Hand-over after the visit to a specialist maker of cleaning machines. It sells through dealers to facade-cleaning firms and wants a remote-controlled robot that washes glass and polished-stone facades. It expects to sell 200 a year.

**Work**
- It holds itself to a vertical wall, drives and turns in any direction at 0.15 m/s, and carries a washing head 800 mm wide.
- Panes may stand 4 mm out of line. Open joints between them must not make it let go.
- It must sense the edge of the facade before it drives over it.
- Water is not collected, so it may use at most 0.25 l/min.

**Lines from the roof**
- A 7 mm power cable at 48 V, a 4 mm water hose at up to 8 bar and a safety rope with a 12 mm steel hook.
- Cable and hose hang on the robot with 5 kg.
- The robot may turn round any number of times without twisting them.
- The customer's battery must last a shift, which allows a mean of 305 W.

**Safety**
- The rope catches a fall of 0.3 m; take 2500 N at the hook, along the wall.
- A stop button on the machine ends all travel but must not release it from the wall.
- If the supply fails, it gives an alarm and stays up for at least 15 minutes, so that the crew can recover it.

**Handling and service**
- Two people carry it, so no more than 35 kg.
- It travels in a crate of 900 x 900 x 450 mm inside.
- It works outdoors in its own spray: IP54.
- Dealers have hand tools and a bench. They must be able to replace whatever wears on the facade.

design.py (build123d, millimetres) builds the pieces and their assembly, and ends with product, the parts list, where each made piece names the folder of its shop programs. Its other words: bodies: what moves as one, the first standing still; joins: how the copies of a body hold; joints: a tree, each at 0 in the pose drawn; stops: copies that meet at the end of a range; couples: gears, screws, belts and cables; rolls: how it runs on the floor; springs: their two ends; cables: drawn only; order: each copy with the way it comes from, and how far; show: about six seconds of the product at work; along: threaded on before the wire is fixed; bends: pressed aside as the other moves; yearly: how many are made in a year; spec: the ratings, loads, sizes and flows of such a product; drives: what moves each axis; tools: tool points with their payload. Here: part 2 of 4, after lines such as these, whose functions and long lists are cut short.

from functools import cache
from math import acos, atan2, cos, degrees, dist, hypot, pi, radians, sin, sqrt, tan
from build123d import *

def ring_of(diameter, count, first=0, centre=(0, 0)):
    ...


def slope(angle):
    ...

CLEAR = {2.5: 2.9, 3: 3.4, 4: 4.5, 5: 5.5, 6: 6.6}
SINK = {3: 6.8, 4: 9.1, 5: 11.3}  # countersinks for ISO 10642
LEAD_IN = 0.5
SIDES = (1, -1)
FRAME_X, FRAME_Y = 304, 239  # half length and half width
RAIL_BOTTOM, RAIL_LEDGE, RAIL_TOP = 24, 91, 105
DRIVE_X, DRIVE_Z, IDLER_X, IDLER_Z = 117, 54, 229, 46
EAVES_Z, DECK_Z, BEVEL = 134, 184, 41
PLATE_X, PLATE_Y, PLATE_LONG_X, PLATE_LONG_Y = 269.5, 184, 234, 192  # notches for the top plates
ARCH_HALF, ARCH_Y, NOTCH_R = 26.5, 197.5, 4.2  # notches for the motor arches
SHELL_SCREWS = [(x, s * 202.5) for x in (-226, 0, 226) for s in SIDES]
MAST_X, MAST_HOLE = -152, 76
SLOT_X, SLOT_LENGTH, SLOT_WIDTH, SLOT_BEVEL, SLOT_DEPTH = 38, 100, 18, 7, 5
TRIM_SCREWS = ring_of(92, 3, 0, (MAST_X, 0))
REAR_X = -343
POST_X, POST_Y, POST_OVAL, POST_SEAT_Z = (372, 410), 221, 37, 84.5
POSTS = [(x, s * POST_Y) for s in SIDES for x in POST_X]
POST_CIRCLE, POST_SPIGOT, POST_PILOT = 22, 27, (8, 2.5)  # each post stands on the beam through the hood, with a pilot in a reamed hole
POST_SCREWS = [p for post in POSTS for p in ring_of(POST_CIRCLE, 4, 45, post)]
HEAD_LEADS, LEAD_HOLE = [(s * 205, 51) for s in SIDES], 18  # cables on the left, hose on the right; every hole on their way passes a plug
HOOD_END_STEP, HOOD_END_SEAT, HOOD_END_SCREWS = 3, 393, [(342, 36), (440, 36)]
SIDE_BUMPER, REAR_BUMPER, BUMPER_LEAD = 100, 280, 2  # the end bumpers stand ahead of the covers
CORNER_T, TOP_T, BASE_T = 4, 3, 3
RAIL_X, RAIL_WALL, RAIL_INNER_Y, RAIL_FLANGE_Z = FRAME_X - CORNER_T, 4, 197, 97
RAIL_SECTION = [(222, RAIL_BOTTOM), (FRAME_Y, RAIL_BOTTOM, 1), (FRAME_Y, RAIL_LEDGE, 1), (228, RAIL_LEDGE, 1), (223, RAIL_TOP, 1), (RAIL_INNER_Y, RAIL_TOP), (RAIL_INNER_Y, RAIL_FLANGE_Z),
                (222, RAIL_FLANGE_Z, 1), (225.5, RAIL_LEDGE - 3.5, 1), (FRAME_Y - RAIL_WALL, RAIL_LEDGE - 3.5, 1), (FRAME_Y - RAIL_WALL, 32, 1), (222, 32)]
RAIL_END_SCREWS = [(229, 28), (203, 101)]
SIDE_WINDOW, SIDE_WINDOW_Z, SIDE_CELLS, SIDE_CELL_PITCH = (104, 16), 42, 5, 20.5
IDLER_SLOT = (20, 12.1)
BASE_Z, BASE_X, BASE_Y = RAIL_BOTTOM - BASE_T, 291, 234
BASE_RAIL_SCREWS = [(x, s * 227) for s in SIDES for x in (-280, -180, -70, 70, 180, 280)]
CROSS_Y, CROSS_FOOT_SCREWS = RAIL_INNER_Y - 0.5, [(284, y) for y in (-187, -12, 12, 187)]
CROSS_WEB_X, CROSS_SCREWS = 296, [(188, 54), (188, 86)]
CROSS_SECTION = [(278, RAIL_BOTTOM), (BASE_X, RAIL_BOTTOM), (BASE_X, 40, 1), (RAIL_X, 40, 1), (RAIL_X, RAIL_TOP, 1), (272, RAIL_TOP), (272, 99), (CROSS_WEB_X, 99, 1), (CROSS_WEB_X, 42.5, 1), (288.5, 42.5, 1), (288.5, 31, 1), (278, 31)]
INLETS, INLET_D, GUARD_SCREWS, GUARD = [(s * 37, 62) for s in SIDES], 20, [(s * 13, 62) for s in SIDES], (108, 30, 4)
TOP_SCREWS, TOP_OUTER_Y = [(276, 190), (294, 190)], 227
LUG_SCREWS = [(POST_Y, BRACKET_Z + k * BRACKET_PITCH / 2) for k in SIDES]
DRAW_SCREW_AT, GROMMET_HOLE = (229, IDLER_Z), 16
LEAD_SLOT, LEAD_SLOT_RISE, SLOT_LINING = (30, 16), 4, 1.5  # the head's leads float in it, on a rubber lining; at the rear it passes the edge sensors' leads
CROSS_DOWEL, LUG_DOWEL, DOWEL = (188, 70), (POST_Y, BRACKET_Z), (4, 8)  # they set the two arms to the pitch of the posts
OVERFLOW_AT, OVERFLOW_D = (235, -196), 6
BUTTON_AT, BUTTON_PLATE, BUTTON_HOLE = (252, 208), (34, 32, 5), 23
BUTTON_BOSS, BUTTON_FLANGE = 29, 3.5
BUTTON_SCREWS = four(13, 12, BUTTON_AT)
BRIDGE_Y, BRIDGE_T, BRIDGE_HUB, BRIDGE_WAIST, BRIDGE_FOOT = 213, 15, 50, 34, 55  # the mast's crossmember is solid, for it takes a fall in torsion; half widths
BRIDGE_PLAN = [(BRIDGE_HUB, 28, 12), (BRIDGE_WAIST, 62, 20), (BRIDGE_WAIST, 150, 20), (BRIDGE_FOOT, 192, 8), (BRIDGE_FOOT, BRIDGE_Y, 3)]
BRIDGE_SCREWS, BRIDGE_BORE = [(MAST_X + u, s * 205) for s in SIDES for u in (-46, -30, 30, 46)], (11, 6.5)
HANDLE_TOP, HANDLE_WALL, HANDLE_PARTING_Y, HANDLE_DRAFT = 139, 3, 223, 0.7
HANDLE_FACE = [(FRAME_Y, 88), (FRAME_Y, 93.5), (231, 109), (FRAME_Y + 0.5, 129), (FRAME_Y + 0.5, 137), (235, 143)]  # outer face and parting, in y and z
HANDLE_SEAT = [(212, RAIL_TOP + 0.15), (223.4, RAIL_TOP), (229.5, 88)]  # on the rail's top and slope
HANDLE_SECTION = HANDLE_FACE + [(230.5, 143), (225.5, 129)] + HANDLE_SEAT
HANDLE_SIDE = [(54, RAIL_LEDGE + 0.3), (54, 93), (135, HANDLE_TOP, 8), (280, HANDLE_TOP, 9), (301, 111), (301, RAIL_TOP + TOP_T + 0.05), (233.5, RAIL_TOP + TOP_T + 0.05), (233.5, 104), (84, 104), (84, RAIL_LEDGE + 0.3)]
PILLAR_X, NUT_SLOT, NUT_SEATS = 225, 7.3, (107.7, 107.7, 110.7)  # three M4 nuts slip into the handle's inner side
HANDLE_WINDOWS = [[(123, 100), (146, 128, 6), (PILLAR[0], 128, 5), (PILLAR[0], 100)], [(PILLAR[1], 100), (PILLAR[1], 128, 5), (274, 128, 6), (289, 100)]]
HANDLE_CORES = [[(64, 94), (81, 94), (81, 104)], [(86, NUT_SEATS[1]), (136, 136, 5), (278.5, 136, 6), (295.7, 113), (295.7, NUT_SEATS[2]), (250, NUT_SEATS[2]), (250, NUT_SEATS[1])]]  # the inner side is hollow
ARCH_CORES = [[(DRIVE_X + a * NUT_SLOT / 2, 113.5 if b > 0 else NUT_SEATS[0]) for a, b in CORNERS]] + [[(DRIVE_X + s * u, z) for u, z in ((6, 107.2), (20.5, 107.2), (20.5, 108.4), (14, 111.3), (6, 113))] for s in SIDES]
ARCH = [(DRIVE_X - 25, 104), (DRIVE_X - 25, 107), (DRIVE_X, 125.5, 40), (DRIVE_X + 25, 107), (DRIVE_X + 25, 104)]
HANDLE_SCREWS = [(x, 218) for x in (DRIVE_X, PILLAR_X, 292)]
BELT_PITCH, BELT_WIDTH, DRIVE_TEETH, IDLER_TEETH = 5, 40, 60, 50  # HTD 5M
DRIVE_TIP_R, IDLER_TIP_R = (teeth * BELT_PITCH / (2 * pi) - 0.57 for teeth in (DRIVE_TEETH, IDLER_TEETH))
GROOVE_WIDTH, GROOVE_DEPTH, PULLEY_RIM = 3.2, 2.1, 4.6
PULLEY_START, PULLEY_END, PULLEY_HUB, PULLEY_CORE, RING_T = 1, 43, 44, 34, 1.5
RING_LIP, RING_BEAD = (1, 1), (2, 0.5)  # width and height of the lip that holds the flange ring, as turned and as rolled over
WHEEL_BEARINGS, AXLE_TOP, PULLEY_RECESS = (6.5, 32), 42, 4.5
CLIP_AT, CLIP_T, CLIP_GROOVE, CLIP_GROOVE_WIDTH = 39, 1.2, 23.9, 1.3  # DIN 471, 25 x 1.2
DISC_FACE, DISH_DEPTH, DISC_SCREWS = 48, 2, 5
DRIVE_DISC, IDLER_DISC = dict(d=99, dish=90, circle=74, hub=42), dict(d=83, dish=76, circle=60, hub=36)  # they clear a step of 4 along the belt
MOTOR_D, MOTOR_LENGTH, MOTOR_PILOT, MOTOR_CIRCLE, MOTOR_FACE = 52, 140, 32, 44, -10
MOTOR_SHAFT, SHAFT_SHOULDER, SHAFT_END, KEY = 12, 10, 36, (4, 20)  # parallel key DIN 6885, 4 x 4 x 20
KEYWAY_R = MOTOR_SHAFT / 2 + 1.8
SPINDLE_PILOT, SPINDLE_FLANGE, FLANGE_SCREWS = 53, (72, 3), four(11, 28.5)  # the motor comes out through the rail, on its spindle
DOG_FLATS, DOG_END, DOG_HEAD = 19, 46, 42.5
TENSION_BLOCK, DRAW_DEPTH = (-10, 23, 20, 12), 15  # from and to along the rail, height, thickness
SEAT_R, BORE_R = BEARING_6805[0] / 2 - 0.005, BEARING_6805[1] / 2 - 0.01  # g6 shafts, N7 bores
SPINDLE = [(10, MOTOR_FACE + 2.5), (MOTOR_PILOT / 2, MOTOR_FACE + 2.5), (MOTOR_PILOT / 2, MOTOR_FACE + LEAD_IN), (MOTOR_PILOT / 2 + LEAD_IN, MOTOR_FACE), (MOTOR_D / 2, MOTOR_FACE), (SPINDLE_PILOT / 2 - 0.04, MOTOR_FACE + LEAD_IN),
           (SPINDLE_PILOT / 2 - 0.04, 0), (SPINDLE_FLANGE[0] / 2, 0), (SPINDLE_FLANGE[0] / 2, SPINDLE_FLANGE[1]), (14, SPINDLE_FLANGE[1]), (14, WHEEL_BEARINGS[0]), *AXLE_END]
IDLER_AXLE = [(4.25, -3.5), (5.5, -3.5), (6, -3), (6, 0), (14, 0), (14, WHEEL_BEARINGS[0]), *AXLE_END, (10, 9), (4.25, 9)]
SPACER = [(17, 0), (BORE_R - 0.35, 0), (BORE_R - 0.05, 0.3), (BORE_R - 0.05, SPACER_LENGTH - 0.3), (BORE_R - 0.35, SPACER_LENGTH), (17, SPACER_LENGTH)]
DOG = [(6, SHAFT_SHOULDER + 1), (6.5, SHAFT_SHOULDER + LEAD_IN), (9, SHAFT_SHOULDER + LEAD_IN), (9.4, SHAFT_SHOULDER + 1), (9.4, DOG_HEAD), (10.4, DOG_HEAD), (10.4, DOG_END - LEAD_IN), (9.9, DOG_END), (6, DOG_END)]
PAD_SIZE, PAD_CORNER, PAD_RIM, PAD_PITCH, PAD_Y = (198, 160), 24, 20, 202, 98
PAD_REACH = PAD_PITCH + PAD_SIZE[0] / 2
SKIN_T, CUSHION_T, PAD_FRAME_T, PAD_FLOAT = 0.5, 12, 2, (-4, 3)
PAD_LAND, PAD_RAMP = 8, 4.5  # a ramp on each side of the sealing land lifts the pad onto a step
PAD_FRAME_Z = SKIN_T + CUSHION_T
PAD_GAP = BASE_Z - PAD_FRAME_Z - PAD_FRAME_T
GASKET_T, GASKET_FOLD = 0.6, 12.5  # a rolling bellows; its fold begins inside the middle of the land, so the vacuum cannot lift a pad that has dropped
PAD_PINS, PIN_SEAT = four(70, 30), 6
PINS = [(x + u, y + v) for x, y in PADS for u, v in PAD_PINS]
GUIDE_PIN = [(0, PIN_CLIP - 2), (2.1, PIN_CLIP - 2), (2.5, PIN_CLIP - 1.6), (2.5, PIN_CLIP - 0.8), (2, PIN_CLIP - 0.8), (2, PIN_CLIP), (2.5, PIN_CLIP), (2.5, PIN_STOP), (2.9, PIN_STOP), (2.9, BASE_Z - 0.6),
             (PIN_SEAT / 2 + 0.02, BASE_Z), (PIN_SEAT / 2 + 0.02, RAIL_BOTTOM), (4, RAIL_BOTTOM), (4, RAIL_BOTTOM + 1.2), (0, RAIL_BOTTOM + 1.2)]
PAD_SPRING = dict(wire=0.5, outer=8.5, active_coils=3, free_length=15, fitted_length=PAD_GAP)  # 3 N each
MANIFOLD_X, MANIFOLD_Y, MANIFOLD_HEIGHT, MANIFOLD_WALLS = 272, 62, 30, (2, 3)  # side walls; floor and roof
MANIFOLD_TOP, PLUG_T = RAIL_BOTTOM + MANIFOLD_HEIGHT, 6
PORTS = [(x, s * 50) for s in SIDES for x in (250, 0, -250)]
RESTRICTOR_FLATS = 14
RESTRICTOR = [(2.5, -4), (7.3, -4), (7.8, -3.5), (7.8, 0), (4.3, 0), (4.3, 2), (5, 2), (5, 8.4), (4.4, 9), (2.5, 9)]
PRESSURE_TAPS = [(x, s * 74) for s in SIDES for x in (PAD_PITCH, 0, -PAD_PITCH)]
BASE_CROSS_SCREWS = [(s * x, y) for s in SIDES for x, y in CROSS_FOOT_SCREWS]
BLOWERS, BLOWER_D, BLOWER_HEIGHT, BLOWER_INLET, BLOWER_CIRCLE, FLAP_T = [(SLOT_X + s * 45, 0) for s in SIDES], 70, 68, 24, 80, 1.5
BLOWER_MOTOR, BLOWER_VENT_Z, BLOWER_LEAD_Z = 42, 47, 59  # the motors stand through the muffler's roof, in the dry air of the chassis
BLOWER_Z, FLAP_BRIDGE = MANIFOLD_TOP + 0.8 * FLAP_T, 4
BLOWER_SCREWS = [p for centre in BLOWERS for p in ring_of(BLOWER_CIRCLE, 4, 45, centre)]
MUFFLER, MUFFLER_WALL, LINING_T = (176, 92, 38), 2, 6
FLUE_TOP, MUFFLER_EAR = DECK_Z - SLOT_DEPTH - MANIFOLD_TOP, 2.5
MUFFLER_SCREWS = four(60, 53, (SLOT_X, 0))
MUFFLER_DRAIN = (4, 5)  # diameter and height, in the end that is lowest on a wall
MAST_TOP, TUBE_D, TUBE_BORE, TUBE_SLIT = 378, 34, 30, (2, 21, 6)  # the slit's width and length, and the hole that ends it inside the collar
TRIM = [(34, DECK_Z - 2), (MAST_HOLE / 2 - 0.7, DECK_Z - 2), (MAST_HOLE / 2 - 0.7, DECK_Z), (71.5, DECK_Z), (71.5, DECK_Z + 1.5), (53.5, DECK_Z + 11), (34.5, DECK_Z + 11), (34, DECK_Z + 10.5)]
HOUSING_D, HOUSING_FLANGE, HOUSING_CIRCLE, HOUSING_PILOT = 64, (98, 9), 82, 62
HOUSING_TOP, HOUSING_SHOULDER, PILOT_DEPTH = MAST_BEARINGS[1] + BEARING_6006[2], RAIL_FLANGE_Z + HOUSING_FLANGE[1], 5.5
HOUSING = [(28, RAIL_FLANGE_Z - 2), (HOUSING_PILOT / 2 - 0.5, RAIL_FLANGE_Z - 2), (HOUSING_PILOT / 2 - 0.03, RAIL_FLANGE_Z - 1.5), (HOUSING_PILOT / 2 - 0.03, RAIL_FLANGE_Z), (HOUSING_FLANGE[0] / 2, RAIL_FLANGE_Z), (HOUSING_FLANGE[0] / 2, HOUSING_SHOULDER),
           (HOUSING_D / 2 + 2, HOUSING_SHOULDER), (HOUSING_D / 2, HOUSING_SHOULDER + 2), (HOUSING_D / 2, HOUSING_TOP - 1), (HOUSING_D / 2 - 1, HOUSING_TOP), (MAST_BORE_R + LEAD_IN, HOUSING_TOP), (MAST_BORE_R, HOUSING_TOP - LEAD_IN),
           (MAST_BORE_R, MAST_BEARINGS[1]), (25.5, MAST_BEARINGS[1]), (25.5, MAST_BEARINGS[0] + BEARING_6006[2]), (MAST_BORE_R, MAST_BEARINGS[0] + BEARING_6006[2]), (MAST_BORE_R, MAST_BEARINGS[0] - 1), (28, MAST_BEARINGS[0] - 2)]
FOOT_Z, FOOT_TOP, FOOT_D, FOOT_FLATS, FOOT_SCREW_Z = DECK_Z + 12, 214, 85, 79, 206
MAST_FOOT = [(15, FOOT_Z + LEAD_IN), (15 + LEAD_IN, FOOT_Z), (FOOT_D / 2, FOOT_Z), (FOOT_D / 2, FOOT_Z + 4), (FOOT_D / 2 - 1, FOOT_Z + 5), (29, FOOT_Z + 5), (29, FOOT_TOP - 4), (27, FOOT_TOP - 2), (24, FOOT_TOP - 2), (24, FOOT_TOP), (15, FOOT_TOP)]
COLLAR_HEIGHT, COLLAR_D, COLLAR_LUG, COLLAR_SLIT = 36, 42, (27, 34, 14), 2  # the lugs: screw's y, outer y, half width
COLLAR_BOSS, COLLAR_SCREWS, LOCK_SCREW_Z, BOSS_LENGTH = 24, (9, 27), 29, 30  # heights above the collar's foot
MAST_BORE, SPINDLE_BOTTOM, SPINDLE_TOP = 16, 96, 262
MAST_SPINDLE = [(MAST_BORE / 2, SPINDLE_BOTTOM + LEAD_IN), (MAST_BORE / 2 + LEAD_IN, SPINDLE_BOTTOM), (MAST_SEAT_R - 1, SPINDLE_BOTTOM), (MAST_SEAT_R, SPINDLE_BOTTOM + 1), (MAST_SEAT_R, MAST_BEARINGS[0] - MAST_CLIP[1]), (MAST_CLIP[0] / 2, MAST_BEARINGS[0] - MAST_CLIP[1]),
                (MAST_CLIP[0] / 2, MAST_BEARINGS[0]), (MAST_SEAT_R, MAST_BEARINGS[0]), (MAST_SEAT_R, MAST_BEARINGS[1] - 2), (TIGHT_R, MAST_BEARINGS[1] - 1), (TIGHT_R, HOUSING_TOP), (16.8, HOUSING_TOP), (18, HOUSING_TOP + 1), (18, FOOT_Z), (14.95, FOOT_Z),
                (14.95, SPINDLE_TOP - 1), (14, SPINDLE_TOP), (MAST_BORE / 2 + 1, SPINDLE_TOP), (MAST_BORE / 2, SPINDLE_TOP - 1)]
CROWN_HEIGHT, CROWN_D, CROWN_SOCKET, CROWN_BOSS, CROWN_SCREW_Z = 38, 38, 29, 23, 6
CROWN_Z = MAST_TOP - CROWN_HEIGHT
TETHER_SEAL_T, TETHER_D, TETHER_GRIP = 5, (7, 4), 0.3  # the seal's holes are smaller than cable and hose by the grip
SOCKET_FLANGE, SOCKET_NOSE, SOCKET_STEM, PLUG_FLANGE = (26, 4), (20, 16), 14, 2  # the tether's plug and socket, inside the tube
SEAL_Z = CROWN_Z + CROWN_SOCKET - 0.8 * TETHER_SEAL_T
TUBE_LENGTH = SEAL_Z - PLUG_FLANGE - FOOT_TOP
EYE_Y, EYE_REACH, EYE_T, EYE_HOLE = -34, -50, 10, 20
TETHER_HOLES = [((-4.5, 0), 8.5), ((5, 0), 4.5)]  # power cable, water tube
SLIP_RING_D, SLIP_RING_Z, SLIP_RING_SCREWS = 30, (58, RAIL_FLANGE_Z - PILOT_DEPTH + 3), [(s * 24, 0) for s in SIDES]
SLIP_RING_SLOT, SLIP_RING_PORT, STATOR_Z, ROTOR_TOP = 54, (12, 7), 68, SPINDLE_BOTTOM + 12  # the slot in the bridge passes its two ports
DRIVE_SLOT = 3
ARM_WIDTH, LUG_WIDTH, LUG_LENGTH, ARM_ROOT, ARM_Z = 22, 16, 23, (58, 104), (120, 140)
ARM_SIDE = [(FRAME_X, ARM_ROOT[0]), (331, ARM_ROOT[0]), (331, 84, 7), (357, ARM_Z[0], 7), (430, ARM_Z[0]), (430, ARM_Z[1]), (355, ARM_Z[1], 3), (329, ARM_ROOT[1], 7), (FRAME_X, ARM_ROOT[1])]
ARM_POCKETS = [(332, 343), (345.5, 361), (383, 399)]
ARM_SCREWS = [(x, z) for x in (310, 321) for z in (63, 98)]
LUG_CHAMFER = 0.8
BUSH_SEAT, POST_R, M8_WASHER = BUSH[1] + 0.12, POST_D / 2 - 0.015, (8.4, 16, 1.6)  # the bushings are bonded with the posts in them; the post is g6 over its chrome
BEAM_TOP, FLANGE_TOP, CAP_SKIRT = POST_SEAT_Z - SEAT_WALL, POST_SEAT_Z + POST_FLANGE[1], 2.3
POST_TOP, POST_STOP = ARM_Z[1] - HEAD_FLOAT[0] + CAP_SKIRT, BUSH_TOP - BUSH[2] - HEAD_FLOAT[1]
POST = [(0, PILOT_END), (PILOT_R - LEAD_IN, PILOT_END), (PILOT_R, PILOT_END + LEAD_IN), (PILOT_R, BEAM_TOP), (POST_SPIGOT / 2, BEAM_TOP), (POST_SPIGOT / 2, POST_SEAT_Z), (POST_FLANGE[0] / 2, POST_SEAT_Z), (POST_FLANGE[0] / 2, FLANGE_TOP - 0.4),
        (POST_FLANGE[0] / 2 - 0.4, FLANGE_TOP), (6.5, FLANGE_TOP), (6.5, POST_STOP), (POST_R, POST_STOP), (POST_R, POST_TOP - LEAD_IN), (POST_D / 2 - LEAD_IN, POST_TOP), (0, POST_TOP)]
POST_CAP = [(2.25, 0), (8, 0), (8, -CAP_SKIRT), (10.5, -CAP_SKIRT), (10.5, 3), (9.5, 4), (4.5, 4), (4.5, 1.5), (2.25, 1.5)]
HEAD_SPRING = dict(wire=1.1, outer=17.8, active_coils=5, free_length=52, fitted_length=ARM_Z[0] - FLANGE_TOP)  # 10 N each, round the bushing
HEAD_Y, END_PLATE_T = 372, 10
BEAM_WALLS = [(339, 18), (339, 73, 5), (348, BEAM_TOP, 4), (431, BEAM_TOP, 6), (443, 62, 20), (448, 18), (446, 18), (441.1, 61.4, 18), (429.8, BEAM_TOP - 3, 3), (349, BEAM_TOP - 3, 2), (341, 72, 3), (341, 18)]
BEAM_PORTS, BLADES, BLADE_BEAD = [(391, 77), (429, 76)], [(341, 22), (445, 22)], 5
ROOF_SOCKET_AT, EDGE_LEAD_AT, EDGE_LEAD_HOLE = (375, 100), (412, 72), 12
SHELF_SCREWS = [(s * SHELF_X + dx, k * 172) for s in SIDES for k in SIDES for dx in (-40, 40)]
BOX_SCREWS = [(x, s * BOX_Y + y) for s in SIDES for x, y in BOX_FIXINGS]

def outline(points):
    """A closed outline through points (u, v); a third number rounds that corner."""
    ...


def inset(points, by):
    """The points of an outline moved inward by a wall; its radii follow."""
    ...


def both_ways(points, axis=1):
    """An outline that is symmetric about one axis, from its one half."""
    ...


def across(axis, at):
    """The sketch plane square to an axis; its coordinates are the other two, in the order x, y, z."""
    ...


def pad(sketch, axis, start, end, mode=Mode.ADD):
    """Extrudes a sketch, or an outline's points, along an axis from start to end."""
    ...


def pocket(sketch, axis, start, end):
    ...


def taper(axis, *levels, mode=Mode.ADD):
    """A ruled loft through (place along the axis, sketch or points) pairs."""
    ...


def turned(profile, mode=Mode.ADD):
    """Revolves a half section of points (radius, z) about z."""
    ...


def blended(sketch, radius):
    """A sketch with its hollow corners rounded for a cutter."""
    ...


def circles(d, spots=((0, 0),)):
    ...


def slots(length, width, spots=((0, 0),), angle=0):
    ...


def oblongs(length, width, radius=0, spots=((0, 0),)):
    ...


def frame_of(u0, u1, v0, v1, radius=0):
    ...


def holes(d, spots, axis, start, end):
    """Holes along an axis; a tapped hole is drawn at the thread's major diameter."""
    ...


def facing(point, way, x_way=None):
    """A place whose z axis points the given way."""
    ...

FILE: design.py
def bumper_section():
    return outline([(-6, 0), (-6, -4), (-2, -9, 3), (7, -9, 3), (7, 0)]) - circles(4, [(2, -4.5)])


def make_side_bumper():
    with BuildPart() as bumper:
        pad(bumper_section(), "x", -SIDE_BUMPER / 2, SIDE_BUMPER / 2)
    return bumper.part


def rear_bumper_section():
    """Its back is bonded under the cover; its hollow nose reaches out under the cover's sloping face."""
    nose = -REAR_X - FRAME_X + BUMPER_LEAD
    return outline([(3, 0), (3, -4), (8, -8, 3), (nose, -8, 3), (nose, 0, 3)]) - slots(nose - 14, 4, [(nose / 2 + 4, -4)])


def make_rear_bumper():
    with BuildPart() as bumper:
        pad(rear_bumper_section(), "x", -REAR_BUMPER / 2, REAR_BUMPER / 2)
    return bumper.part


# Frame


def side_cells():
    return oblongs(SIDE_CELL_PITCH - 2.5, SIDE_WINDOW[1] - 3, 3, [((k - (SIDE_CELLS - 1) / 2) * SIDE_CELL_PITCH, SIDE_WINDOW_Z) for k in range(SIDE_CELLS)])


def button_notch():
    return slots(BUTTON_HOLE + 16, BUTTON_HOLE, [(BUTTON_AT[0], BUTTON_AT[1] - 8)], 90)


@cache
def make_side_rail():
    # The left rail; turned end for end it is the right one.
    axes = [(s * DRIVE_X, DRIVE_Z) for s in SIDES]
    with BuildPart() as rail:
        pad(RAIL_SECTION, "x", -RAIL_X, RAIL_X)
        holes(SPINDLE_PILOT, axes, "y", 210, FRAME_Y)
        holes(4, [(x + v, z + u) for x, z in axes for u, v in FLANGE_SCREWS], "y", 230, FRAME_Y)
        pocket(slots(*IDLER_SLOT, [(s * IDLER_X, IDLER_Z) for s in SIDES]), "y", 230, FRAME_Y)
        pocket(oblongs(*SIDE_WINDOW, 3, [(0, SIDE_WINDOW_Z)]), "y", FRAME_Y - 2, FRAME_Y)
        pocket(side_cells(), "y", 230, FRAME_Y)
        holes(3, [p for p in SHELL_SCREWS if p[1] > 0], "z", RAIL_FLANGE_Z, RAIL_TOP)
        holes(CLEAR[4], [(s * x, y) for s in SIDES for x, y in HANDLE_SCREWS], "z", RAIL_FLANGE_Z, RAIL_TOP)
        holes(6, [(s * x, y) for s in SIDES for x, y in BRIDGE_SCREWS if y > 0], "z", RAIL_FLANGE_Z, RAIL_TOP)
        pocket(button_notch(), "z", RAIL_FLANGE_Z - 1, RAIL_TOP)
        holes(4, [p for p in BASE_RAIL_SCREWS if p[1] > 0], "z", RAIL_BOTTOM, 33)
        for side in SIDES:
            holes(4, RAIL_END_SCREWS, "x", side * (RAIL_X - 11), side * RAIL_X)
    return rail.part


@cache
def make_crossmember():
    with BuildPart() as member:
        pad(CROSS_SECTION, "y", -CROSS_Y, CROSS_Y)
        holes(INLET_D, INLETS, "x", CROSS_WEB_X, RAIL_X)
        holes(CLEAR[4], GUARD_SCREWS + [(s * y, z) for s in SIDES for y, z in CROSS_SCREWS], "x", CROSS_WEB_X, RAIL_X)
        holes(DOWEL[0], [(s * CROSS_DOWEL[0], CROSS_DOWEL[1]) for s in SIDES], "x", CROSS_WEB_X, RAIL_X)
        holes(4, [(x, s * y) for s in SIDES for x, y in TOP_SCREWS], "z", 98, RAIL_TOP)
        holes(4, CROSS_FOOT_SCREWS, "z", RAIL_BOTTOM, 32)
    return member.part


def make_inlet_guard():
    length, height, thickness = GUARD
    with BuildPart() as guard:
        pad(oblongs(length, height, 4), "z", 0, thickness)
        pocket(slots(18, 3, [(y + k * 6, 0) for y, _ in INLETS for k in (-1, 0, 1)], 90), "z", 0, thickness)
        holes(4, [(y, 0) for y, _ in GUARD_SCREWS], "z", 0, thickness)
    return guard.part


def make_corner_plate():
    # Drawn in y and z of the robot; turned over, it serves the other corners.
    with BuildPart() as plate:
        pad([(180, 34, 2), (220, 34, 2), (223, RAIL_BOTTOM - 1, 2), (FRAME_Y, RAIL_BOTTOM - 1, 2), (FRAME_Y, RAIL_LEDGE - 2, 2), (TOP_OUTER_Y, RAIL_TOP), (180, RAIL_TOP)], "z", -CORNER_T / 2, CORNER_T / 2)
        holes(CLEAR[4], RAIL_END_SCREWS + LUG_SCREWS + [DRAW_SCREW_AT], "z", -CORNER_T, CORNER_T)
        holes(4, CROSS_SCREWS, "z", -CORNER_T, CORNER_T)
        holes(DOWEL[0], [CROSS_DOWEL, LUG_DOWEL], "z", -CORNER_T, CORNER_T)
        pocket(slots(*LEAD_SLOT, [(HEAD_LEADS[0][0], HEAD_LEADS[0][1] + LEAD_SLOT_RISE)], 90), "z", -CORNER_T, CORNER_T)
    return plate.part


def grommet(wall):
    # It is slit, and its lip snaps behind the wall. The membranes that grip each lead are drawn open
    bore, seat = GROMMET_HOLE / 2 - 2, GROMMET_HOLE / 2
    with BuildPart() as part:
        turned([(bore, -1.5), (seat + 1.5, -1.5), (seat + 1.5, 0), (seat, 0), (seat, wall), (seat + 0.4, wall), (seat - 0.5, wall + 1.5), (bore, wall + 1.5)])
    return part.part


def slot_grommet():
    with BuildPart() as part:
        pad(slots(*LEAD_SLOT) - slots(*(size - 2 * SLOT_LINING for size in LEAD_SLOT)), "z", 0, CORNER_T)
    return part.part


def top_plate(long, button=False):
    x0, y0 = PLATE_X + 0.7, PLATE_Y + 0.7
    inner = [(PLATE_LONG_X + 0.7, TOP_OUTER_Y - 3), (PLATE_LONG_X + 0.7, PLATE_LONG_Y + 0.7, 3), (x0, PLATE_LONG_Y + 0.7, 1)] if long else [(x0, TOP_OUTER_Y)]
    with BuildPart() as plate:
        pad([(x0, y0, 3), (FRAME_X, y0), (FRAME_X, TOP_OUTER_Y)] + inner, "z", -TOP_T / 2, TOP_T / 2)
        holes(CLEAR[4], TOP_SCREWS + HANDLE_SCREWS[2:], "z", -TOP_T, TOP_T)
        if button:
            holes(BUTTON_HOLE, [BUTTON_AT], "z", -TOP_T, TOP_T)
            holes(2.5, BUTTON_SCREWS, "z", -TOP_T, TOP_T)
    return plate.part


def make_rear_top_plate():
    return top_plate(long=False)


def make_right_top_plate():
    return top_plate(long=True)


def make_left_top_plate():
    return top_plate(long=True, button=True)


def make_button_plate():
    length, width, thickness = BUTTON_PLATE
    screws = [(x - BUTTON_AT[0], y - BUTTON_AT[1]) for x, y in BUTTON_SCREWS]
    with BuildPart() as plate:
        pad(oblongs(length, width, 3), "z", 0, BUTTON_FLANGE)
        pad(circles(BUTTON_BOSS), "z", BUTTON_FLANGE, thickness)
        holes(22, [(0, 0)], "z", 0, thickness)  # M22 x 1 for the stop button
        holes(CLEAR[2.5], screws, "z", 0, thickness)
    return plate.part


@cache
def make_base_plate():
    # Tongues at both ends roof the outer suction pads
    tongue = lambda y: [(BASE_X, y - PAD_SIZE[1] / 2, 2), (PAD_REACH, y - PAD_SIZE[1] / 2 + 12, 8), (PAD_REACH, y + PAD_SIZE[1] / 2 - 12, 8), (BASE_X, y + PAD_SIZE[1] / 2, 2)]
    with BuildPart() as plate:
        front = [(BASE_X, -BASE_Y, 4), *tongue(-PAD_Y), *tongue(PAD_Y), (BASE_X, BASE_Y, 4)]
        pad(both_ways(front, 0), "z", 0, BASE_T)
        holes(OVERFLOW_D + 0.5, [OVERFLOW_AT], "z", 0, BASE_T)
        holes(CLEAR[4], BASE_RAIL_SCREWS + BASE_CROSS_SCREWS, "z", 0, BASE_T)
        holes(10.5, PORTS, "z", 0, BASE_T)
        holes(PIN_SEAT, PINS, "z", 0, BASE_T)
        holes(3, SHELF_SCREWS + BOX_SCREWS, "z", 0, BASE_T)
        holes(5, PRESSURE_TAPS, "z", 0, BASE_T)
    return plate.part


def bridge_outline():
    left = both_ways(BRIDGE_PLAN, 0)
    return left + [(-x, -y, r) for x, y, r in left]


@cache
def make_mast_bridge():
    screws = [(x - MAST_X, y) for x, y in BRIDGE_SCREWS]
    with BuildPart() as bridge:
        pad(bridge_outline(), "z", -BRIDGE_T, 0)
        holes(HOUSING_PILOT, [(0, 0)], "z", -PILOT_DEPTH, 0)
        pocket(slots(SLIP_RING_SLOT, SLIP_RING_D + 1, angle=90), "z", -BRIDGE_T, 0)
        holes(6, ring_of(HOUSING_CIRCLE, 6, 0), "z", -BRIDGE_T, 0)
        holes(CLEAR[6], screws, "z", -BRIDGE_T, 0)
        holes(BRIDGE_BORE[0], screws, "z", -BRIDGE_T, BRIDGE_BORE[1] - BRIDGE_T)
        holes(3, SLIP_RING_SCREWS, "z", -BRIDGE_T, 0)
    return bridge.part


def handle_slab(points, hollow=False, mode=Mode.ADD):
    """A shape of the handle's side view, drafted toward the robot's middle."""
    lean = slope(HANDLE_DRAFT) * (-1 if hollow else 1)
    return taper("y", *((y, inset(points, (HANDLE_PARTING_Y - y) * lean)) for y in (195, 243)), mode=mode)


@cache
def handle_moulding():
    """The handle before its screw holes are drilled. It is cored from the inner side."""
    skin = [(y - HANDLE_WALL, z) for y, z in HANDLE_FACE] + [(190, 143), (190, 88)]
    with BuildPart() as cores:
        for core in HANDLE_CORES:
            handle_slab(core, hollow=True)
        for shape in [inset(window, -HANDLE_WALL) for window in HANDLE_WINDOWS] + [ARCH]:
            handle_slab(shape, mode=Mode.SUBTRACT)
        for core in ARCH_CORES:
            handle_slab(core, hollow=True)
        pad(skin, "x", 50, 305, Mode.INTERSECT)
    with BuildPart() as arch:
        handle_slab(ARCH)
        pad(HANDLE_FACE + [(ARCH_Y + 1.5, 143), (ARCH_Y + 1.5, RAIL_TOP + 0.4)] + HANDLE_SEAT, "x", 50, 305, Mode.INTERSECT)
    with BuildPart() as handle:
        handle_slab(HANDLE_SIDE)
        pad(HANDLE_SECTION, "x", 50, 305, Mode.INTERSECT)
        for window in HANDLE_WINDOWS:
            handle_slab(window, hollow=True, mode=Mode.SUBTRACT)
        add(arch.part)
        add(cores.part, mode=Mode.SUBTRACT)
    return handle.part


@cache
def make_left_handle():
    # Front left and, turned end for end, rear right.
    with BuildPart() as handle:
        add(handle_moulding())
        for spot, seat in zip(HANDLE_SCREWS, NUT_SEATS):
            holes(CLEAR[4], [spot], "z", RAIL_TOP - 1, seat + 0.5)
    return handle.part


def make_right_handle():
    with BuildPart() as handle:
        add(mirror(make_left_handle(), Plane.XZ, mode=Mode.PRIVATE))
    return handle.part


# Pods


def pulley_section(teeth, tip_r, circle):
    """The section of the extruded pulley bar: a toothed rim, five spokes with screw ports, and a hub."""
    with BuildSketch(mode=Mode.PRIVATE) as section:
        Circle(tip_r - PULLEY_RIM)
        Circle(PULLEY_HUB / 2, mode=Mode.SUBTRACT)
        with PolarLocations(tip_r / 2, DISC_SCREWS):
            Rectangle(tip_r, 3, mode=Mode.SUBTRACT)
        with PolarLocations(circle / 2 + 6, DISC_SCREWS):
            SlotCenterToCenter(12, 7.5, mode=Mode.SUBTRACT)
        fillet(section.vertices(), 1)
    voids = section.sketch
    with BuildSketch(mode=Mode.PRIVATE) as section:
        Circle(tip_r)
        with PolarLocations(tip_r, teeth):
            SlotOverall(2 * GROOVE_DEPTH, GROOVE_WIDTH, mode=Mode.SUBTRACT)
        add(voids, mode=Mode.SUBTRACT)
        Circle(PULLEY_CORE / 2 - 1, mode=Mode.SUBTRACT)
    return section.sketch


def ring_seat(tip_r):
    return round(tip_r - 3.2)


def pulley_profile(tip_r):
    """What the lathe leaves of the bar: the bearing bore with its shoulder, a recess for the spindle's flange and a seat with a lip for the flange ring."""
    recess, seat, lip_end = round(tip_r - 10), ring_seat(tip_r), PULLEY_START - RING_LIP[1]
    return [(PULLEY_CORE / 2, PULLEY_RECESS), (recess, PULLEY_RECESS), (recess, PULLEY_START), (seat - RING_LIP[0], PULLEY_START), (seat - RING_LIP[0], lip_end), (seat, lip_end),
            (seat, PULLEY_START + RING_T), (tip_r + 1, PULLEY_START + RING_T), (tip_r + 1, PULLEY_END),
            (BORE_R + LEAD_IN, PULLEY_END), (BORE_R, PULLEY_END - LEAD_IN), (BORE_R, WHEEL_BEARINGS[0]), (PULLEY_CORE / 2, WHEEL_BEARINGS[0])]


def pulley_blank(teeth, tip_r, circle):
    with BuildPart() as blank:
        pad(pulley_section(teeth, tip_r, circle), "z", -1, PULLEY_END + 1)
        turned(pulley_profile(tip_r), Mode.INTERSECT)
        holes(3, ring_of(circle, DISC_SCREWS), "z", PULLEY_END - 9, PULLEY_END)
    return blank.part


def pulley(teeth, tip_r, circle):
    # Its lip is rolled over the flange ring, which takes the belt's side load.
    root = ring_seat(tip_r) - RING_LIP[0]
    with BuildPart() as wheel:
        add(pulley_blank(teeth, tip_r, circle))
        split(bisect_by=across("z", PULLEY_START), keep=Keep.TOP)
        turned(frame_of(root, root + RING_BEAD[0], PULLEY_START - RING_BEAD[1], PULLEY_START))
    return wheel.part


@cache
def make_drive_pulley():
    return pulley(DRIVE_TEETH, DRIVE_TIP_R, DRIVE_DISC["circle"])


@cache
def make_idler_pulley():
    return pulley(IDLER_TEETH, IDLER_TIP_R, IDLER_DISC["circle"])


def flange_ring(tip_r, d):
    with BuildPart() as ring:
        pad(circles(d) - circles(2 * ring_seat(tip_r) + 0.2), "z", 0, RING_T)
    return ring.part


def make_drive_ring():
    return flange_ring(DRIVE_TIP_R, DRIVE_DISC["d"])


def make_idler_ring():
    return flange_ring(IDLER_TIP_R, IDLER_DISC["d"])


def dog_socket():
    with BuildSketch(mode=Mode.PRIVATE) as socket:
        RegularPolygon(DOG_FLATS / 2 + 0.08, 6, major_radius=False)
        fillet(socket.vertices(), 2.2)
    return socket.sketch


def disc(d, dish, circle, hub, socket):
    floor, run = DISC_FACE - DISH_DEPTH, DISH_DEPTH / slope(30)
    with BuildPart() as face:
        turned([(0, DOG_HEAD), (16.5, DOG_HEAD), (16.5, CLIP_AT), (BORE_R - 0.05, CLIP_AT), (BORE_R - 0.05, PULLEY_END), (d / 2, PULLEY_END), (d / 2, DISC_FACE - 1), (d / 2 - 1, DISC_FACE),
                (dish / 2, DISC_FACE), (dish / 2 - run, floor), (hub / 2, floor), (hub / 2, DISC_FACE + 1), (hub / 2 - 6, DISC_FACE + 1), (hub / 2 - 6, DISC_FACE), (0, DISC_FACE)])
        with Locations((0, 0, floor)), PolarLocations(circle / 2, DISC_SCREWS):
            CounterSinkHole(CLEAR[3] / 2, SINK[3] / 2, floor - PULLEY_END, 90)
        if socket:
            pocket(dog_socket(), "z", DOG_HEAD, DOG_END + 0.3)
    return face.part


def make_drive_disc():
    return disc(**DRIVE_DISC, socket=True)


def make_idler_disc():
    return disc(**IDLER_DISC, socket=False)


def make_drive_spindle():
    with BuildPart() as spindle:
        turned(SPINDLE)
        for d, spots in ((5, ring_of(MOTOR_CIRCLE, 4, 45)), (4, FLANGE_SCREWS)):
            with Locations(*((u, v, SPINDLE_FLANGE[1]) for u, v in spots)):
                CounterSinkHole(CLEAR[d] / 2, SINK[d] / 2, SPINDLE_FLANGE[1] - MOTOR_FACE, 90)
    return spindle.part


def make_idler_axle():
    with BuildPart() as axle:
        turned(IDLER_AXLE)
    return axle.part


def make_bearing_spacer():
    with BuildPart() as spacer:
        turned(SPACER)
    return spacer.part


def make_drive_dog():
    with BuildPart() as dog:
        with BuildSketch():
            RegularPolygon(DOG_FLATS / 2, 6, major_radius=False)
        extrude(amount=DOG_END + 1)
        turned(DOG, Mode.INTERSECT)
        pocket(frame_of(0, KEYWAY_R, -KEY[0] / 2, KEY[0] / 2), "z", 0, DOG_END)
    return dog.part


def make_tension_block():
    start, end, height, thickness = TENSION_BLOCK
    with BuildPart() as block:
        pad(frame_of(start, end, -height / 2, height / 2), "z", -thickness, 0)
        holes(8, [(0, 0)], "z", -thickness, 0)
        holes(4, [(0, DRAW_SCREW_AT[0] - FRAME_Y + RAIL_WALL)], "x", end - DRAW_DEPTH, end)
    return block.part


def make_belt():
    # Its teeth lie in the pulleys' grooves and are not drawn
    def loop(drive_r, idler_r):
        dx, dz = IDLER_X - DRIVE_X, IDLER_Z - DRIVE_Z
        line, spread = atan2(dz, dx), acos((drive_r - idler_r) / hypot(dx, dz))
        touch = [(x + r * cos(line + k * spread), z + r * sin(line + k * spread)) for x, z, r, k in ((0, 0, drive_r, 1), (0, 0, drive_r, -1), (dx, dz, idler_r, -1), (dx, dz, idler_r, 1))]
        return circles(2 * drive_r) + outline(touch) + circles(2 * idler_r, [(dx, dz)])
    with BuildPart() as belt:
        pad(loop(DRIVE_Z, IDLER_Z) - loop(DRIVE_TIP_R, IDLER_TIP_R), "y", -BELT_WIDTH / 2, BELT_WIDTH / 2)
    return belt.part


def make_drive_motor():
    # Planetary gear, brushless motor, brake and encoder in one case
    r, back = MOTOR_D / 2, MOTOR_FACE - MOTOR_LENGTH
    with BuildPart() as motor:
        turned([(7.6, MOTOR_FACE - 12), (7.6, MOTOR_FACE + 2), (MOTOR_PILOT / 2 - 0.02, MOTOR_FACE + 2), (MOTOR_PILOT / 2 - 0.02, MOTOR_FACE), (r, MOTOR_FACE), (r, back + 78), (r - 1.5, back + 77), (r - 1.5, back + 32),
                (r, back + 31), (r, back + 14), (r - 3, back + 14), (r - 3, back, 3), (0, back), (0, MOTOR_FACE - 12)])
        holes(5, ring_of(MOTOR_CIRCLE, 4, 45), "z", MOTOR_FACE - 12, MOTOR_FACE)
    return motor.part


def key_shape():
    return slots(KEY[1], KEY[0], [(0, (SHAFT_SHOULDER + SHAFT_END) / 2)], 90)


def make_drive_shaft():
    with BuildPart() as shaft:
        turned([(0, MOTOR_FACE - 11.9), (7.5, MOTOR_FACE - 11.9), (7.5, SHAFT_SHOULDER), (MOTOR_SHAFT / 2 - 0.01, SHAFT_SHOULDER), (MOTOR_SHAFT / 2 - 0.01, SHAFT_END - LEAD_IN), (MOTOR_SHAFT / 2 - LEAD_IN, SHAFT_END), (0, SHAFT_END)])
        pocket(key_shape(), "x", MOTOR_SHAFT / 2 - 2.5, MOTOR_SHAFT)
    return shaft.part

def make_key():
    with BuildPart() as key:
        pad(key_shape(), "x", MOTOR_SHAFT / 2 - 2.5, MOTOR_SHAFT / 2 + 1.5)
    return key.part


# Suction


def pad_plan(by):
    """The pad's outline, moved inward."""
    return oblongs(PAD_SIZE[0] - 2 * by, PAD_SIZE[1] - 2 * by, PAD_CORNER - by)


def pad_ring():
    return pad_plan(0) - pad_plan(PAD_RIM)


def pad_shoe(levels):
    """A ring along the pad's rim; at each level (z, by) both its flanks lie that far inside the rim's edges."""
    with BuildPart() as shoe:
        taper("z", *((z, pad_plan(by)) for z, by in levels))
        taper("z", *((z, pad_plan(PAD_RIM - by)) for z, by in levels), mode=Mode.SUBTRACT)
    return shoe.part


def cushion_levels():
    """Its land, the top of its ramps and its back, from the wall."""
    return [(SKIN_T, (PAD_RIM - PAD_LAND) / 2), (SKIN_T + PAD_RAMP, 0.6), (PAD_FRAME_Z, 0.4)]


def make_pad_cushion():
    with BuildPart() as cushion:
        add(pad_shoe(cushion_levels()))
    return cushion.part


def make_pad_skin():
    # It covers the land and both ramps.
    (land_z, land), (top_z, top), _ = cushion_levels()
    ramp = atan2(PAD_RAMP, land - top)
    with BuildPart() as skin:
        add(pad_shoe([(0, land - SKIN_T * tan(ramp / 2)), (top_z, top - SKIN_T / sin(ramp))]))
        add(pad_shoe([(land_z, land), (top_z, top)]), mode=Mode.SUBTRACT)
    return skin.part


def bellows_room(wall):
    """A ring with a round inner edge: the bellows with its hollow, or, less a wall, the hollow alone."""
    depth = PAD_GAP - 2 * wall
    with BuildPart() as ring:
        pad(pad_plan(-wall) - pad_plan(GASKET_FOLD + depth / 2), "z", wall, wall + depth)
        fillet([edge for face in ring.faces().filter_by(Axis.Z) for edge in face.inner_wires()[0].edges()], depth / 2 - 0.1)
    return ring.part


def make_pad_gasket():
    # The outer 9 of its flanges are bonded to the base plate and to the pad's frame; the rest unrolls as the pad drops. The fold points into the chamber, so the vacuum keeps it taut.
    with BuildPart() as gasket:
        add(bellows_room(0))
        add(bellows_room(GASKET_T), mode=Mode.SUBTRACT)
    return gasket.part


def make_pad_frame():
    with BuildPart() as frame:
        pad(pad_ring(), "z", 0, PAD_FRAME_T)
        pad(slots(26, 14, [(u * 1.08, v) for u, v in PAD_PINS]), "z", 0, PAD_FRAME_T)
        holes(5.4, PAD_PINS, "z", 0, PAD_FRAME_T)
    return frame.part


def make_guide_pin():
    with BuildPart() as pin:
        turned(GUIDE_PIN)
    return pin.part


def coil(wire, outer, fitted_length, **_):
    with BuildPart() as spring:
        pad(circles(outer) - circles(outer - 2 * wire), "z", 0, fitted_length)
    return spring.part


def make_pad_spring():
    return coil(**PAD_SPRING)


def manifold_cells(play=0):
    side, roof = MANIFOLD_WALLS
    return oblongs(2 * (MANIFOLD_Y - side - play), MANIFOLD_HEIGHT - 2 * (roof + play), 3, [(0, MANIFOLD_HEIGHT / 2)])


def manifold_section():
    return oblongs(2 * MANIFOLD_Y, MANIFOLD_HEIGHT, 2, [(0, MANIFOLD_HEIGHT / 2)]) - manifold_cells()


def make_manifold():
    with BuildPart() as manifold:
        pad(manifold_section(), "x", -MANIFOLD_X, MANIFOLD_X)
        holes(10, PORTS, "z", 0, 5)  # M10 x 1
        holes(BLOWER_INLET, BLOWERS, "z", MANIFOLD_HEIGHT - 5, MANIFOLD_HEIGHT)
        holes(3, BLOWER_SCREWS + MUFFLER_SCREWS, "z", MANIFOLD_HEIGHT - 5, MANIFOLD_HEIGHT)
    return manifold.part


def make_manifold_plug():
    with BuildPart() as plug:
        pad(manifold_cells(0.15), "z", 0, PLUG_T)
    return plug.part


def make_restrictor():
    # A hollow bolt: it draws the base plate onto the manifold and limits what one open pad can leak.
    with BuildPart() as bolt:
        with BuildSketch(across("z", -5)):
            RegularPolygon(RESTRICTOR_FLATS / 2, 6, major_radius=False)
        extrude(amount=15)
        turned(RESTRICTOR, Mode.INTERSECT)
    return bolt.part


def make_check_flap():
    # The gasket under a blower; its disc lies on the inlet and shuts it if that blower stops. Two bridges hold the open disc clear of the impeller.
    with BuildPart() as flap:
        pad(oblongs(BLOWER_D - 2, BLOWER_D - 2, 5), "z", 0, FLAP_T)
        pocket(circles(BLOWER_INLET + 12) - circles(BLOWER_INLET + 6) - oblongs(BLOWER_D, FLAP_BRIDGE), "z", 0, FLAP_T)
        holes(CLEAR[3], ring_of(BLOWER_CIRCLE, 4, 45), "z", 0, FLAP_T)
    return flap.part


def make_blower():
    r = BLOWER_D / 2
    with BuildPart() as blower:
        pad(oblongs(BLOWER_D - 2, BLOWER_D - 2, 5), "z", 0, 3)
        turned([(0, 3), (r, 3), (r, 28, 4), (BLOWER_MOTOR / 2, 28), (BLOWER_MOTOR / 2, BLOWER_HEIGHT, 2), (0, BLOWER_HEIGHT)])
        holes(BLOWER_INLET + 14, [(0, 0)], "z", 0, 12)
        holes(BLOWER_D - 6, [(0, 0)], "z", 12, 24)
        holes(8.2, [(0, 0)], "z", 24, 40)
        with PolarLocations(r - 2, 8, 22.5), Locations((0, 0, 18)):
            Box(8, 14, 8, mode=Mode.SUBTRACT)  # outlets
        holes(BLOWER_MOTOR - 8, [(0, 0)], "z", BLOWER_VENT_Z - 4, BLOWER_VENT_Z + 4)
        holes(5, ring_of(24, 6), "z", BLOWER_VENT_Z, BLOWER_HEIGHT)  # the motor's own fan draws cooling air in at the top
        with PolarLocations(BLOWER_MOTOR / 2 - 2, 6), Locations((0, 0, BLOWER_VENT_Z)):
            Box(8, 10, 6, mode=Mode.SUBTRACT)  # and blows it out above the muffler
        holes(CLEAR[3], ring_of(BLOWER_CIRCLE, 4, 45), "z", 0, 3)
    return blower.part


def make_impeller():
    with BuildPart() as impeller:
        turned([(0, 21), (29, 21), (29, 23), (4, 23), (4, 39.9), (0, 39.9)])
        with PolarLocations(19, 9), Locations(Location((0, 0, 17.5), (0, 0, 35))):
            Box(18, 1.5, 8)
    return impeller.part


@cache
def muffler_body(wall):
    """A box over both blowers' outlets, with a flue that rises into the slot in the deck."""
    length, width, height = MUFFLER
    with BuildPart() as body:
        extrude(oblongs(length - 2 * wall, width - 2 * wall, 10 - wall), amount=height - wall, taper=1)
        fillet(body.edges().group_by(Axis.Z)[-1], 3 - wall)
        grow = 2 * (FLUE_TOP * slope(1) - wall) - 1.5
        extrude(slots(SLOT_LENGTH + grow, SLOT_WIDTH + grow, angle=90), amount=FLUE_TOP, taper=1)
    return body.part


@cache
def muffler_moulding():
    with BuildPart() as muffler:
        add(muffler_body(0))
        pad(oblongs(14, 16, 4, [(x - SLOT_X, y * 0.95) for x, y in MUFFLER_SCREWS]), "z", 0, MUFFLER_EAR)
        add(muffler_body(MUFFLER_WALL), mode=Mode.SUBTRACT)
        holes(CLEAR[3], [(x - SLOT_X, y) for x, y in MUFFLER_SCREWS], "z", 0, MUFFLER_EAR)
        holes(BLOWER_MOTOR + 2, [(x - SLOT_X, y) for x, y in BLOWERS], "z", MUFFLER[2] - MUFFLER_WALL, MUFFLER[2])
    return muffler.part


def make_muffler():
    with BuildPart() as muffler:
        add(muffler_moulding())
        holes(MUFFLER_DRAIN[0], [(0, MUFFLER_DRAIN[1])], "x", -MUFFLER[0], -MUFFLER[0] / 2 + 5)
    return muffler.part


def make_muffler_lining():
    length, width, _ = MUFFLER
    with BuildPart() as lining:
        pad(oblongs(length - 9, width - 9, 8), "z", -LINING_T, 0)
        pocket(slots(width - 18, SLOT_WIDTH, angle=90), "z", -LINING_T, 0)
        holes(BLOWER_MOTOR - 1, [(x - SLOT_X, y) for x, y in BLOWERS], "z", -LINING_T, 0)  # it seals round the motors
    return lining.part


# Mast


def make_mast_trim():
    with BuildPart() as trim:
        turned(TRIM)
        holes(2.3, [(x - MAST_X, y) for x, y in TRIM_SCREWS], "z", DECK_Z, DECK_Z + 8)
    return trim.part


def make_mast_housing():
    with BuildPart() as housing:
        turned(HOUSING)
        holes(CLEAR[6], ring_of(HOUSING_CIRCLE, 6, 0), "z", RAIL_FLANGE_Z, HOUSING_SHOULDER)
    return housing.part


def make_mast_spindle():
    with BuildPart() as spindle:
        turned(MAST_SPINDLE)
        holes(6, [(0, FOOT_TOP + LOCK_SCREW_Z)], "x", -TUBE_D, TUBE_D)
        pocket(oblongs(TUBE_D, DRIVE_SLOT), "z", SPINDLE_BOTTOM, SPINDLE_BOTTOM + DRIVE_SLOT)
    return spindle.part


def make_mast_foot():
    with BuildPart() as foot:
        turned(MAST_FOOT)
        pad(oblongs(FOOT_FLATS, FOOT_D + 2), "z", FOOT_Z, FOOT_TOP, Mode.INTERSECT)
        holes(5, [(0, FOOT_SCREW_Z)], "x", -FOOT_D / 2, FOOT_D / 2)
    return foot.part


def collar_outlines():
    """The body with its clamp lugs, and the same with the bosses of the lock screws."""
    _, outer_y, half = COLLAR_LUG
    plan = circles(COLLAR_D) + outline(frame_of(-half, half, 10, outer_y, 2))
    return blended(plan, 5.5), blended(plan + oblongs(2 * COLLAR_BOSS, BOSS_LENGTH, 2), 5.5)


def make_mast_collar():
    screw_y, outer_y, half = COLLAR_LUG
    body, top = collar_outlines()
    with BuildPart() as collar:
        pad(body, "z", 0, COLLAR_HEIGHT)
        pad(top, "z", 2 * LOCK_SCREW_Z - COLLAR_HEIGHT, COLLAR_HEIGHT)
        holes(TUBE_D + 0.1, [(0, 0)], "z", 0, COLLAR_HEIGHT)
        pocket(frame_of(-COLLAR_SLIT / 2, COLLAR_SLIT / 2, 0, outer_y), "z", 0, COLLAR_HEIGHT)
        holes(CLEAR[5], [(screw_y, z) for z in COLLAR_SCREWS], "x", 0, half)
        holes(5, [(screw_y, z) for z in COLLAR_SCREWS], "x", -half, 0)
        holes(CLEAR[6], [(0, LOCK_SCREW_Z)], "x", -30, 30)
    return collar.part


def make_mast_tube():
    width, length, stop = TUBE_SLIT
    with BuildPart() as tube:
        pad(circles(TUBE_D) - circles(TUBE_BORE), "z", 0, TUBE_LENGTH)
        pocket(frame_of(-width / 2, width / 2, 0, length), "y", 0, TUBE_D)
        holes(stop, [(0, length)], "y", 0, TUBE_D)
        holes(CLEAR[6], [(0, LOCK_SCREW_Z)], "x", -TUBE_D, TUBE_D)
        holes(6.1, [(0, CROWN_Z + CROWN_SCREW_Z - FOOT_TOP)], "x", -TUBE_D, TUBE_D)
    return tube.part


def eye_outline():
    return [(-10, 0), (EYE_REACH + 8, 0, 4), (EYE_REACH, 8, 4), (EYE_REACH, CROWN_HEIGHT - 11, 4), (EYE_REACH + 8, CROWN_HEIGHT - 3, 4), (-10, CROWN_HEIGHT - 3)]


def crown_outlines():
    """The body with its eye, and the same with the screw bosses."""
    plan = circles(CROWN_D) + outline(frame_of(-EYE_T / 2, EYE_T / 2, EYE_REACH, 0))
    return blended(plan, 5.5), blended(plan + oblongs(2 * CROWN_BOSS, BOSS_LENGTH, 2), 5.5)


def make_mast_crown():
    body, foot = crown_outlines()
    with BuildPart() as crown:
        pad(body, "z", 0, CROWN_HEIGHT - 3)
        pad(foot, "z", 0, 2 * CROWN_SCREW_Z)
        pad(eye_outline()[1:-1] + [(30, CROWN_HEIGHT - 3), (30, 0)], "x", -30, 30, Mode.INTERSECT)
        pad(circles(CROWN_D - 7), "z", CROWN_HEIGHT - 3, CROWN_HEIGHT)
        holes(TUBE_D + 0.1, [(0, 0)], "z", 0, CROWN_SOCKET)
        for spot, d in TETHER_HOLES:
            with Locations((*spot, CROWN_HEIGHT)):
                CounterSinkHole(d / 2, d / 2 + 0.8, CROWN_HEIGHT - CROWN_SOCKET, 90)
        holes(EYE_HOLE, [(EYE_Y, (CROWN_HEIGHT - 3) / 2)], "x", -EYE_T, EYE_T)
        holes(6, [(0, CROWN_SCREW_Z)], "x", -CROWN_D, CROWN_D)  # M6; the screws' tips pin the tube
    return crown.part


def make_slip_ring():
    bottom, top = SLIP_RING_Z
    with BuildPart() as stator:
        pad(circles(SLIP_RING_D), "z", bottom, top)
        pad(circles(HOUSING_PILOT - 0.4), "z", top - 3, top)
        pad(circles(SLIP_RING_PORT[0], [(0, STATOR_Z)]), "y", -SLIP_RING_D / 2 - SLIP_RING_PORT[1], SLIP_RING_D / 2 + SLIP_RING_PORT[1])  # power socket and push-in water port
        holes(MAST_BORE - 0.3, [(0, 0)], "z", top - 20, top)
        with Locations(*((x, y, top) for x, y in SLIP_RING_SCREWS)):
            CounterSinkHole(CLEAR[3] / 2, SINK[3] / 2, 3, 90)
    return stator.part


def make_slip_ring_rotor():
    # Its tang lies in the spindle's slot, so the spindle lifts off it.
    with BuildPart() as rotor:
        pad(circles(MAST_BORE - 0.4), "z", SLIP_RING_Z[1] - 19.9, ROTOR_TOP)
        pad(oblongs(23, DRIVE_SLOT - 0.2), "z", SPINDLE_BOTTOM, SPINDLE_BOTTOM + DRIVE_SLOT - 0.3)
    return rotor.part


def make_tether_seal():
    # The crown squeezes its whole face by a fifth on the plug's back, like a gland; it keeps rain out of the mast
    with BuildPart() as seal:
        pad(circles(TUBE_D), "z", 0, TETHER_SEAL_T)
        for (spot, _), d in zip(TETHER_HOLES, TETHER_D):
            holes(d - TETHER_GRIP, [spot], "z", 0, TETHER_SEAL_T)
    return seal.part


def socket_nose(play=0):
    """Round, with a flat that keys the plug."""
    d = SOCKET_NOSE[0] + 2 * play
    return circles(d) & outline(frame_of(-d, d / 2 - 2, -d, d))


def make_tether_socket():
    with BuildPart() as socket:
        pad(circles(MAST_BORE - 0.1), "z", -SOCKET_STEM, 0)
        pad(circles(SOCKET_FLANGE[0]), "z", 0, SOCKET_FLANGE[1])
        pad(socket_nose(), "z", SOCKET_FLANGE[1], SOCKET_FLANGE[1] + SOCKET_NOSE[1])
        chamfer(socket.edges().group_by(Axis.Z)[-1], 1)
    return socket.part


def make_tether_plug():
    # Its shell clamps cable and hose, and its flange hands their pull to the crown. Tube, crown and plug stay on the tether and lift off as one.
    bottom = SPINDLE_TOP + SOCKET_FLANGE[1] + 1
    with BuildPart() as plug:
        turned([(0, bottom), (TUBE_BORE / 2 - 1.2, bottom), (TUBE_BORE / 2 - 0.2, bottom + 1), (TUBE_BORE / 2 - 0.2, SEAL_Z - PLUG_FLANGE), (TUBE_D / 2 - 0.1, SEAL_Z - PLUG_FLANGE), (TUBE_D / 2 - 0.1, SEAL_Z), (0, SEAL_Z)])
        pocket(socket_nose(0.05), "z", bottom, bottom + SOCKET_NOSE[1])
    return plug.part


# Arms


def make_arm_lug():
    with BuildPart() as lug:
        pad(frame_of(FRAME_X, FRAME_X + LUG_LENGTH, ARM_ROOT[0], ARM_ROOT[1]), "y", -LUG_WIDTH / 2 + 0.05, LUG_WIDTH / 2 - 0.05)
        chamfer(lug.edges().filter_by(Axis.Y, reverse=True), LUG_CHAMFER)
        holes(DOWEL[0], [(0, LUG_DOWEL[1])], "x", FRAME_X, FRAME_X + 7)
        holes(3, ARM_SCREWS, "y", -LUG_WIDTH, LUG_WIDTH)
        holes(4, [(0, z) for _, z in LUG_SCREWS], "x", FRAME_X, FRAME_X + 11)
    return lug.part


def arm_pockets():
    return [outline(frame_of(x0, x1, 2.5 - ARM_WIDTH / 2, ARM_WIDTH / 2 - 2.5, 5.2)) for x0, x1 in ARM_POCKETS]


@cache
def make_arm():
    half = ARM_WIDTH / 2
    with BuildPart() as arm:
        pad(ARM_SIDE, "y", -half, half)
        pad(slots(2 * (POST_X[1] + half - FRAME_X), ARM_WIDTH, [(FRAME_X, 0)]), "z", 50, 150, Mode.INTERSECT)
        pocket(frame_of(FRAME_X, FRAME_X + LUG_LENGTH + 0.5, -LUG_WIDTH / 2, LUG_WIDTH / 2), "z", 50, 110)
        for lightening in arm_pockets():
            pocket(lightening, "z", 80, 150)
        holes(BUSH_SEAT, [(x, 0) for x in POST_X], "z", *ARM_Z)
        with Locations(*(facing((x, s * half, z), (0, s, 0)) for s in SIDES for x, z in ARM_SCREWS)):
            CounterSinkHole(CLEAR[3] / 2, SINK[3] / 2, half - LUG_WIDTH / 2, 90)
    return arm.part


def make_post():
    with BuildPart() as post:
        turned(POST)
        holes(4, [(0, 0)], "z", POST_TOP - 10, POST_TOP)
        holes(3, ring_of(POST_CIRCLE, 4, 45), "z", BEAM_TOP, FLANGE_TOP)
    return post.part


def make_post_cap():
    with BuildPart() as cap:
        turned(POST_CAP)
    return cap.part


def make_head_spring():
    return coil(**HEAD_SPRING)


# Washing head


def beam_section():
    """A shroud over the brush, with four screw bosses and a keyhole groove in each lower edge."""
    with BuildSketch(mode=Mode.PRIVATE) as section:
        add(outline(BEAM_WALLS))
        add(circles(9, BEAM_PORTS + HOOD_END_SCREWS))
        add(oblongs(BLADE_BEAD + 4.6, 10, 2, [(x, z - 0.5) for x, z in BLADES]))
        add(circles(BLADE_BEAD + 0.6, BLADES), mode=Mode.SUBTRACT)
        add(oblongs(2.6, 8, 0, [(x, z - 4) for x, z in BLADES]), mode=Mode.SUBTRACT)
    return section.sketch


@cache
def make_head_beam():
    with BuildPart() as beam:
        pad(beam_section(), "y", -HEAD_Y, HEAD_Y)
        holes(CLEAR[3], POST_SCREWS, "z", BEAM_TOP - 4, BEAM_TOP)
        holes(POST_PILOT[0], POSTS, "z", BEAM_TOP - 4, BEAM_TOP)
        holes(GROMMET_HOLE, HEAD_LEADS, "x", 335, 343)
        holes(10, [ROOF_SOCKET_AT], "z", BEAM_TOP - 4, BEAM_TOP)  # M10 x 1
        for side in SIDES:
            holes(4, BEAM_PORTS + HOOD_END_SCREWS, "y", side * (HEAD_Y - 12), side * HEAD_Y)
    return beam.part
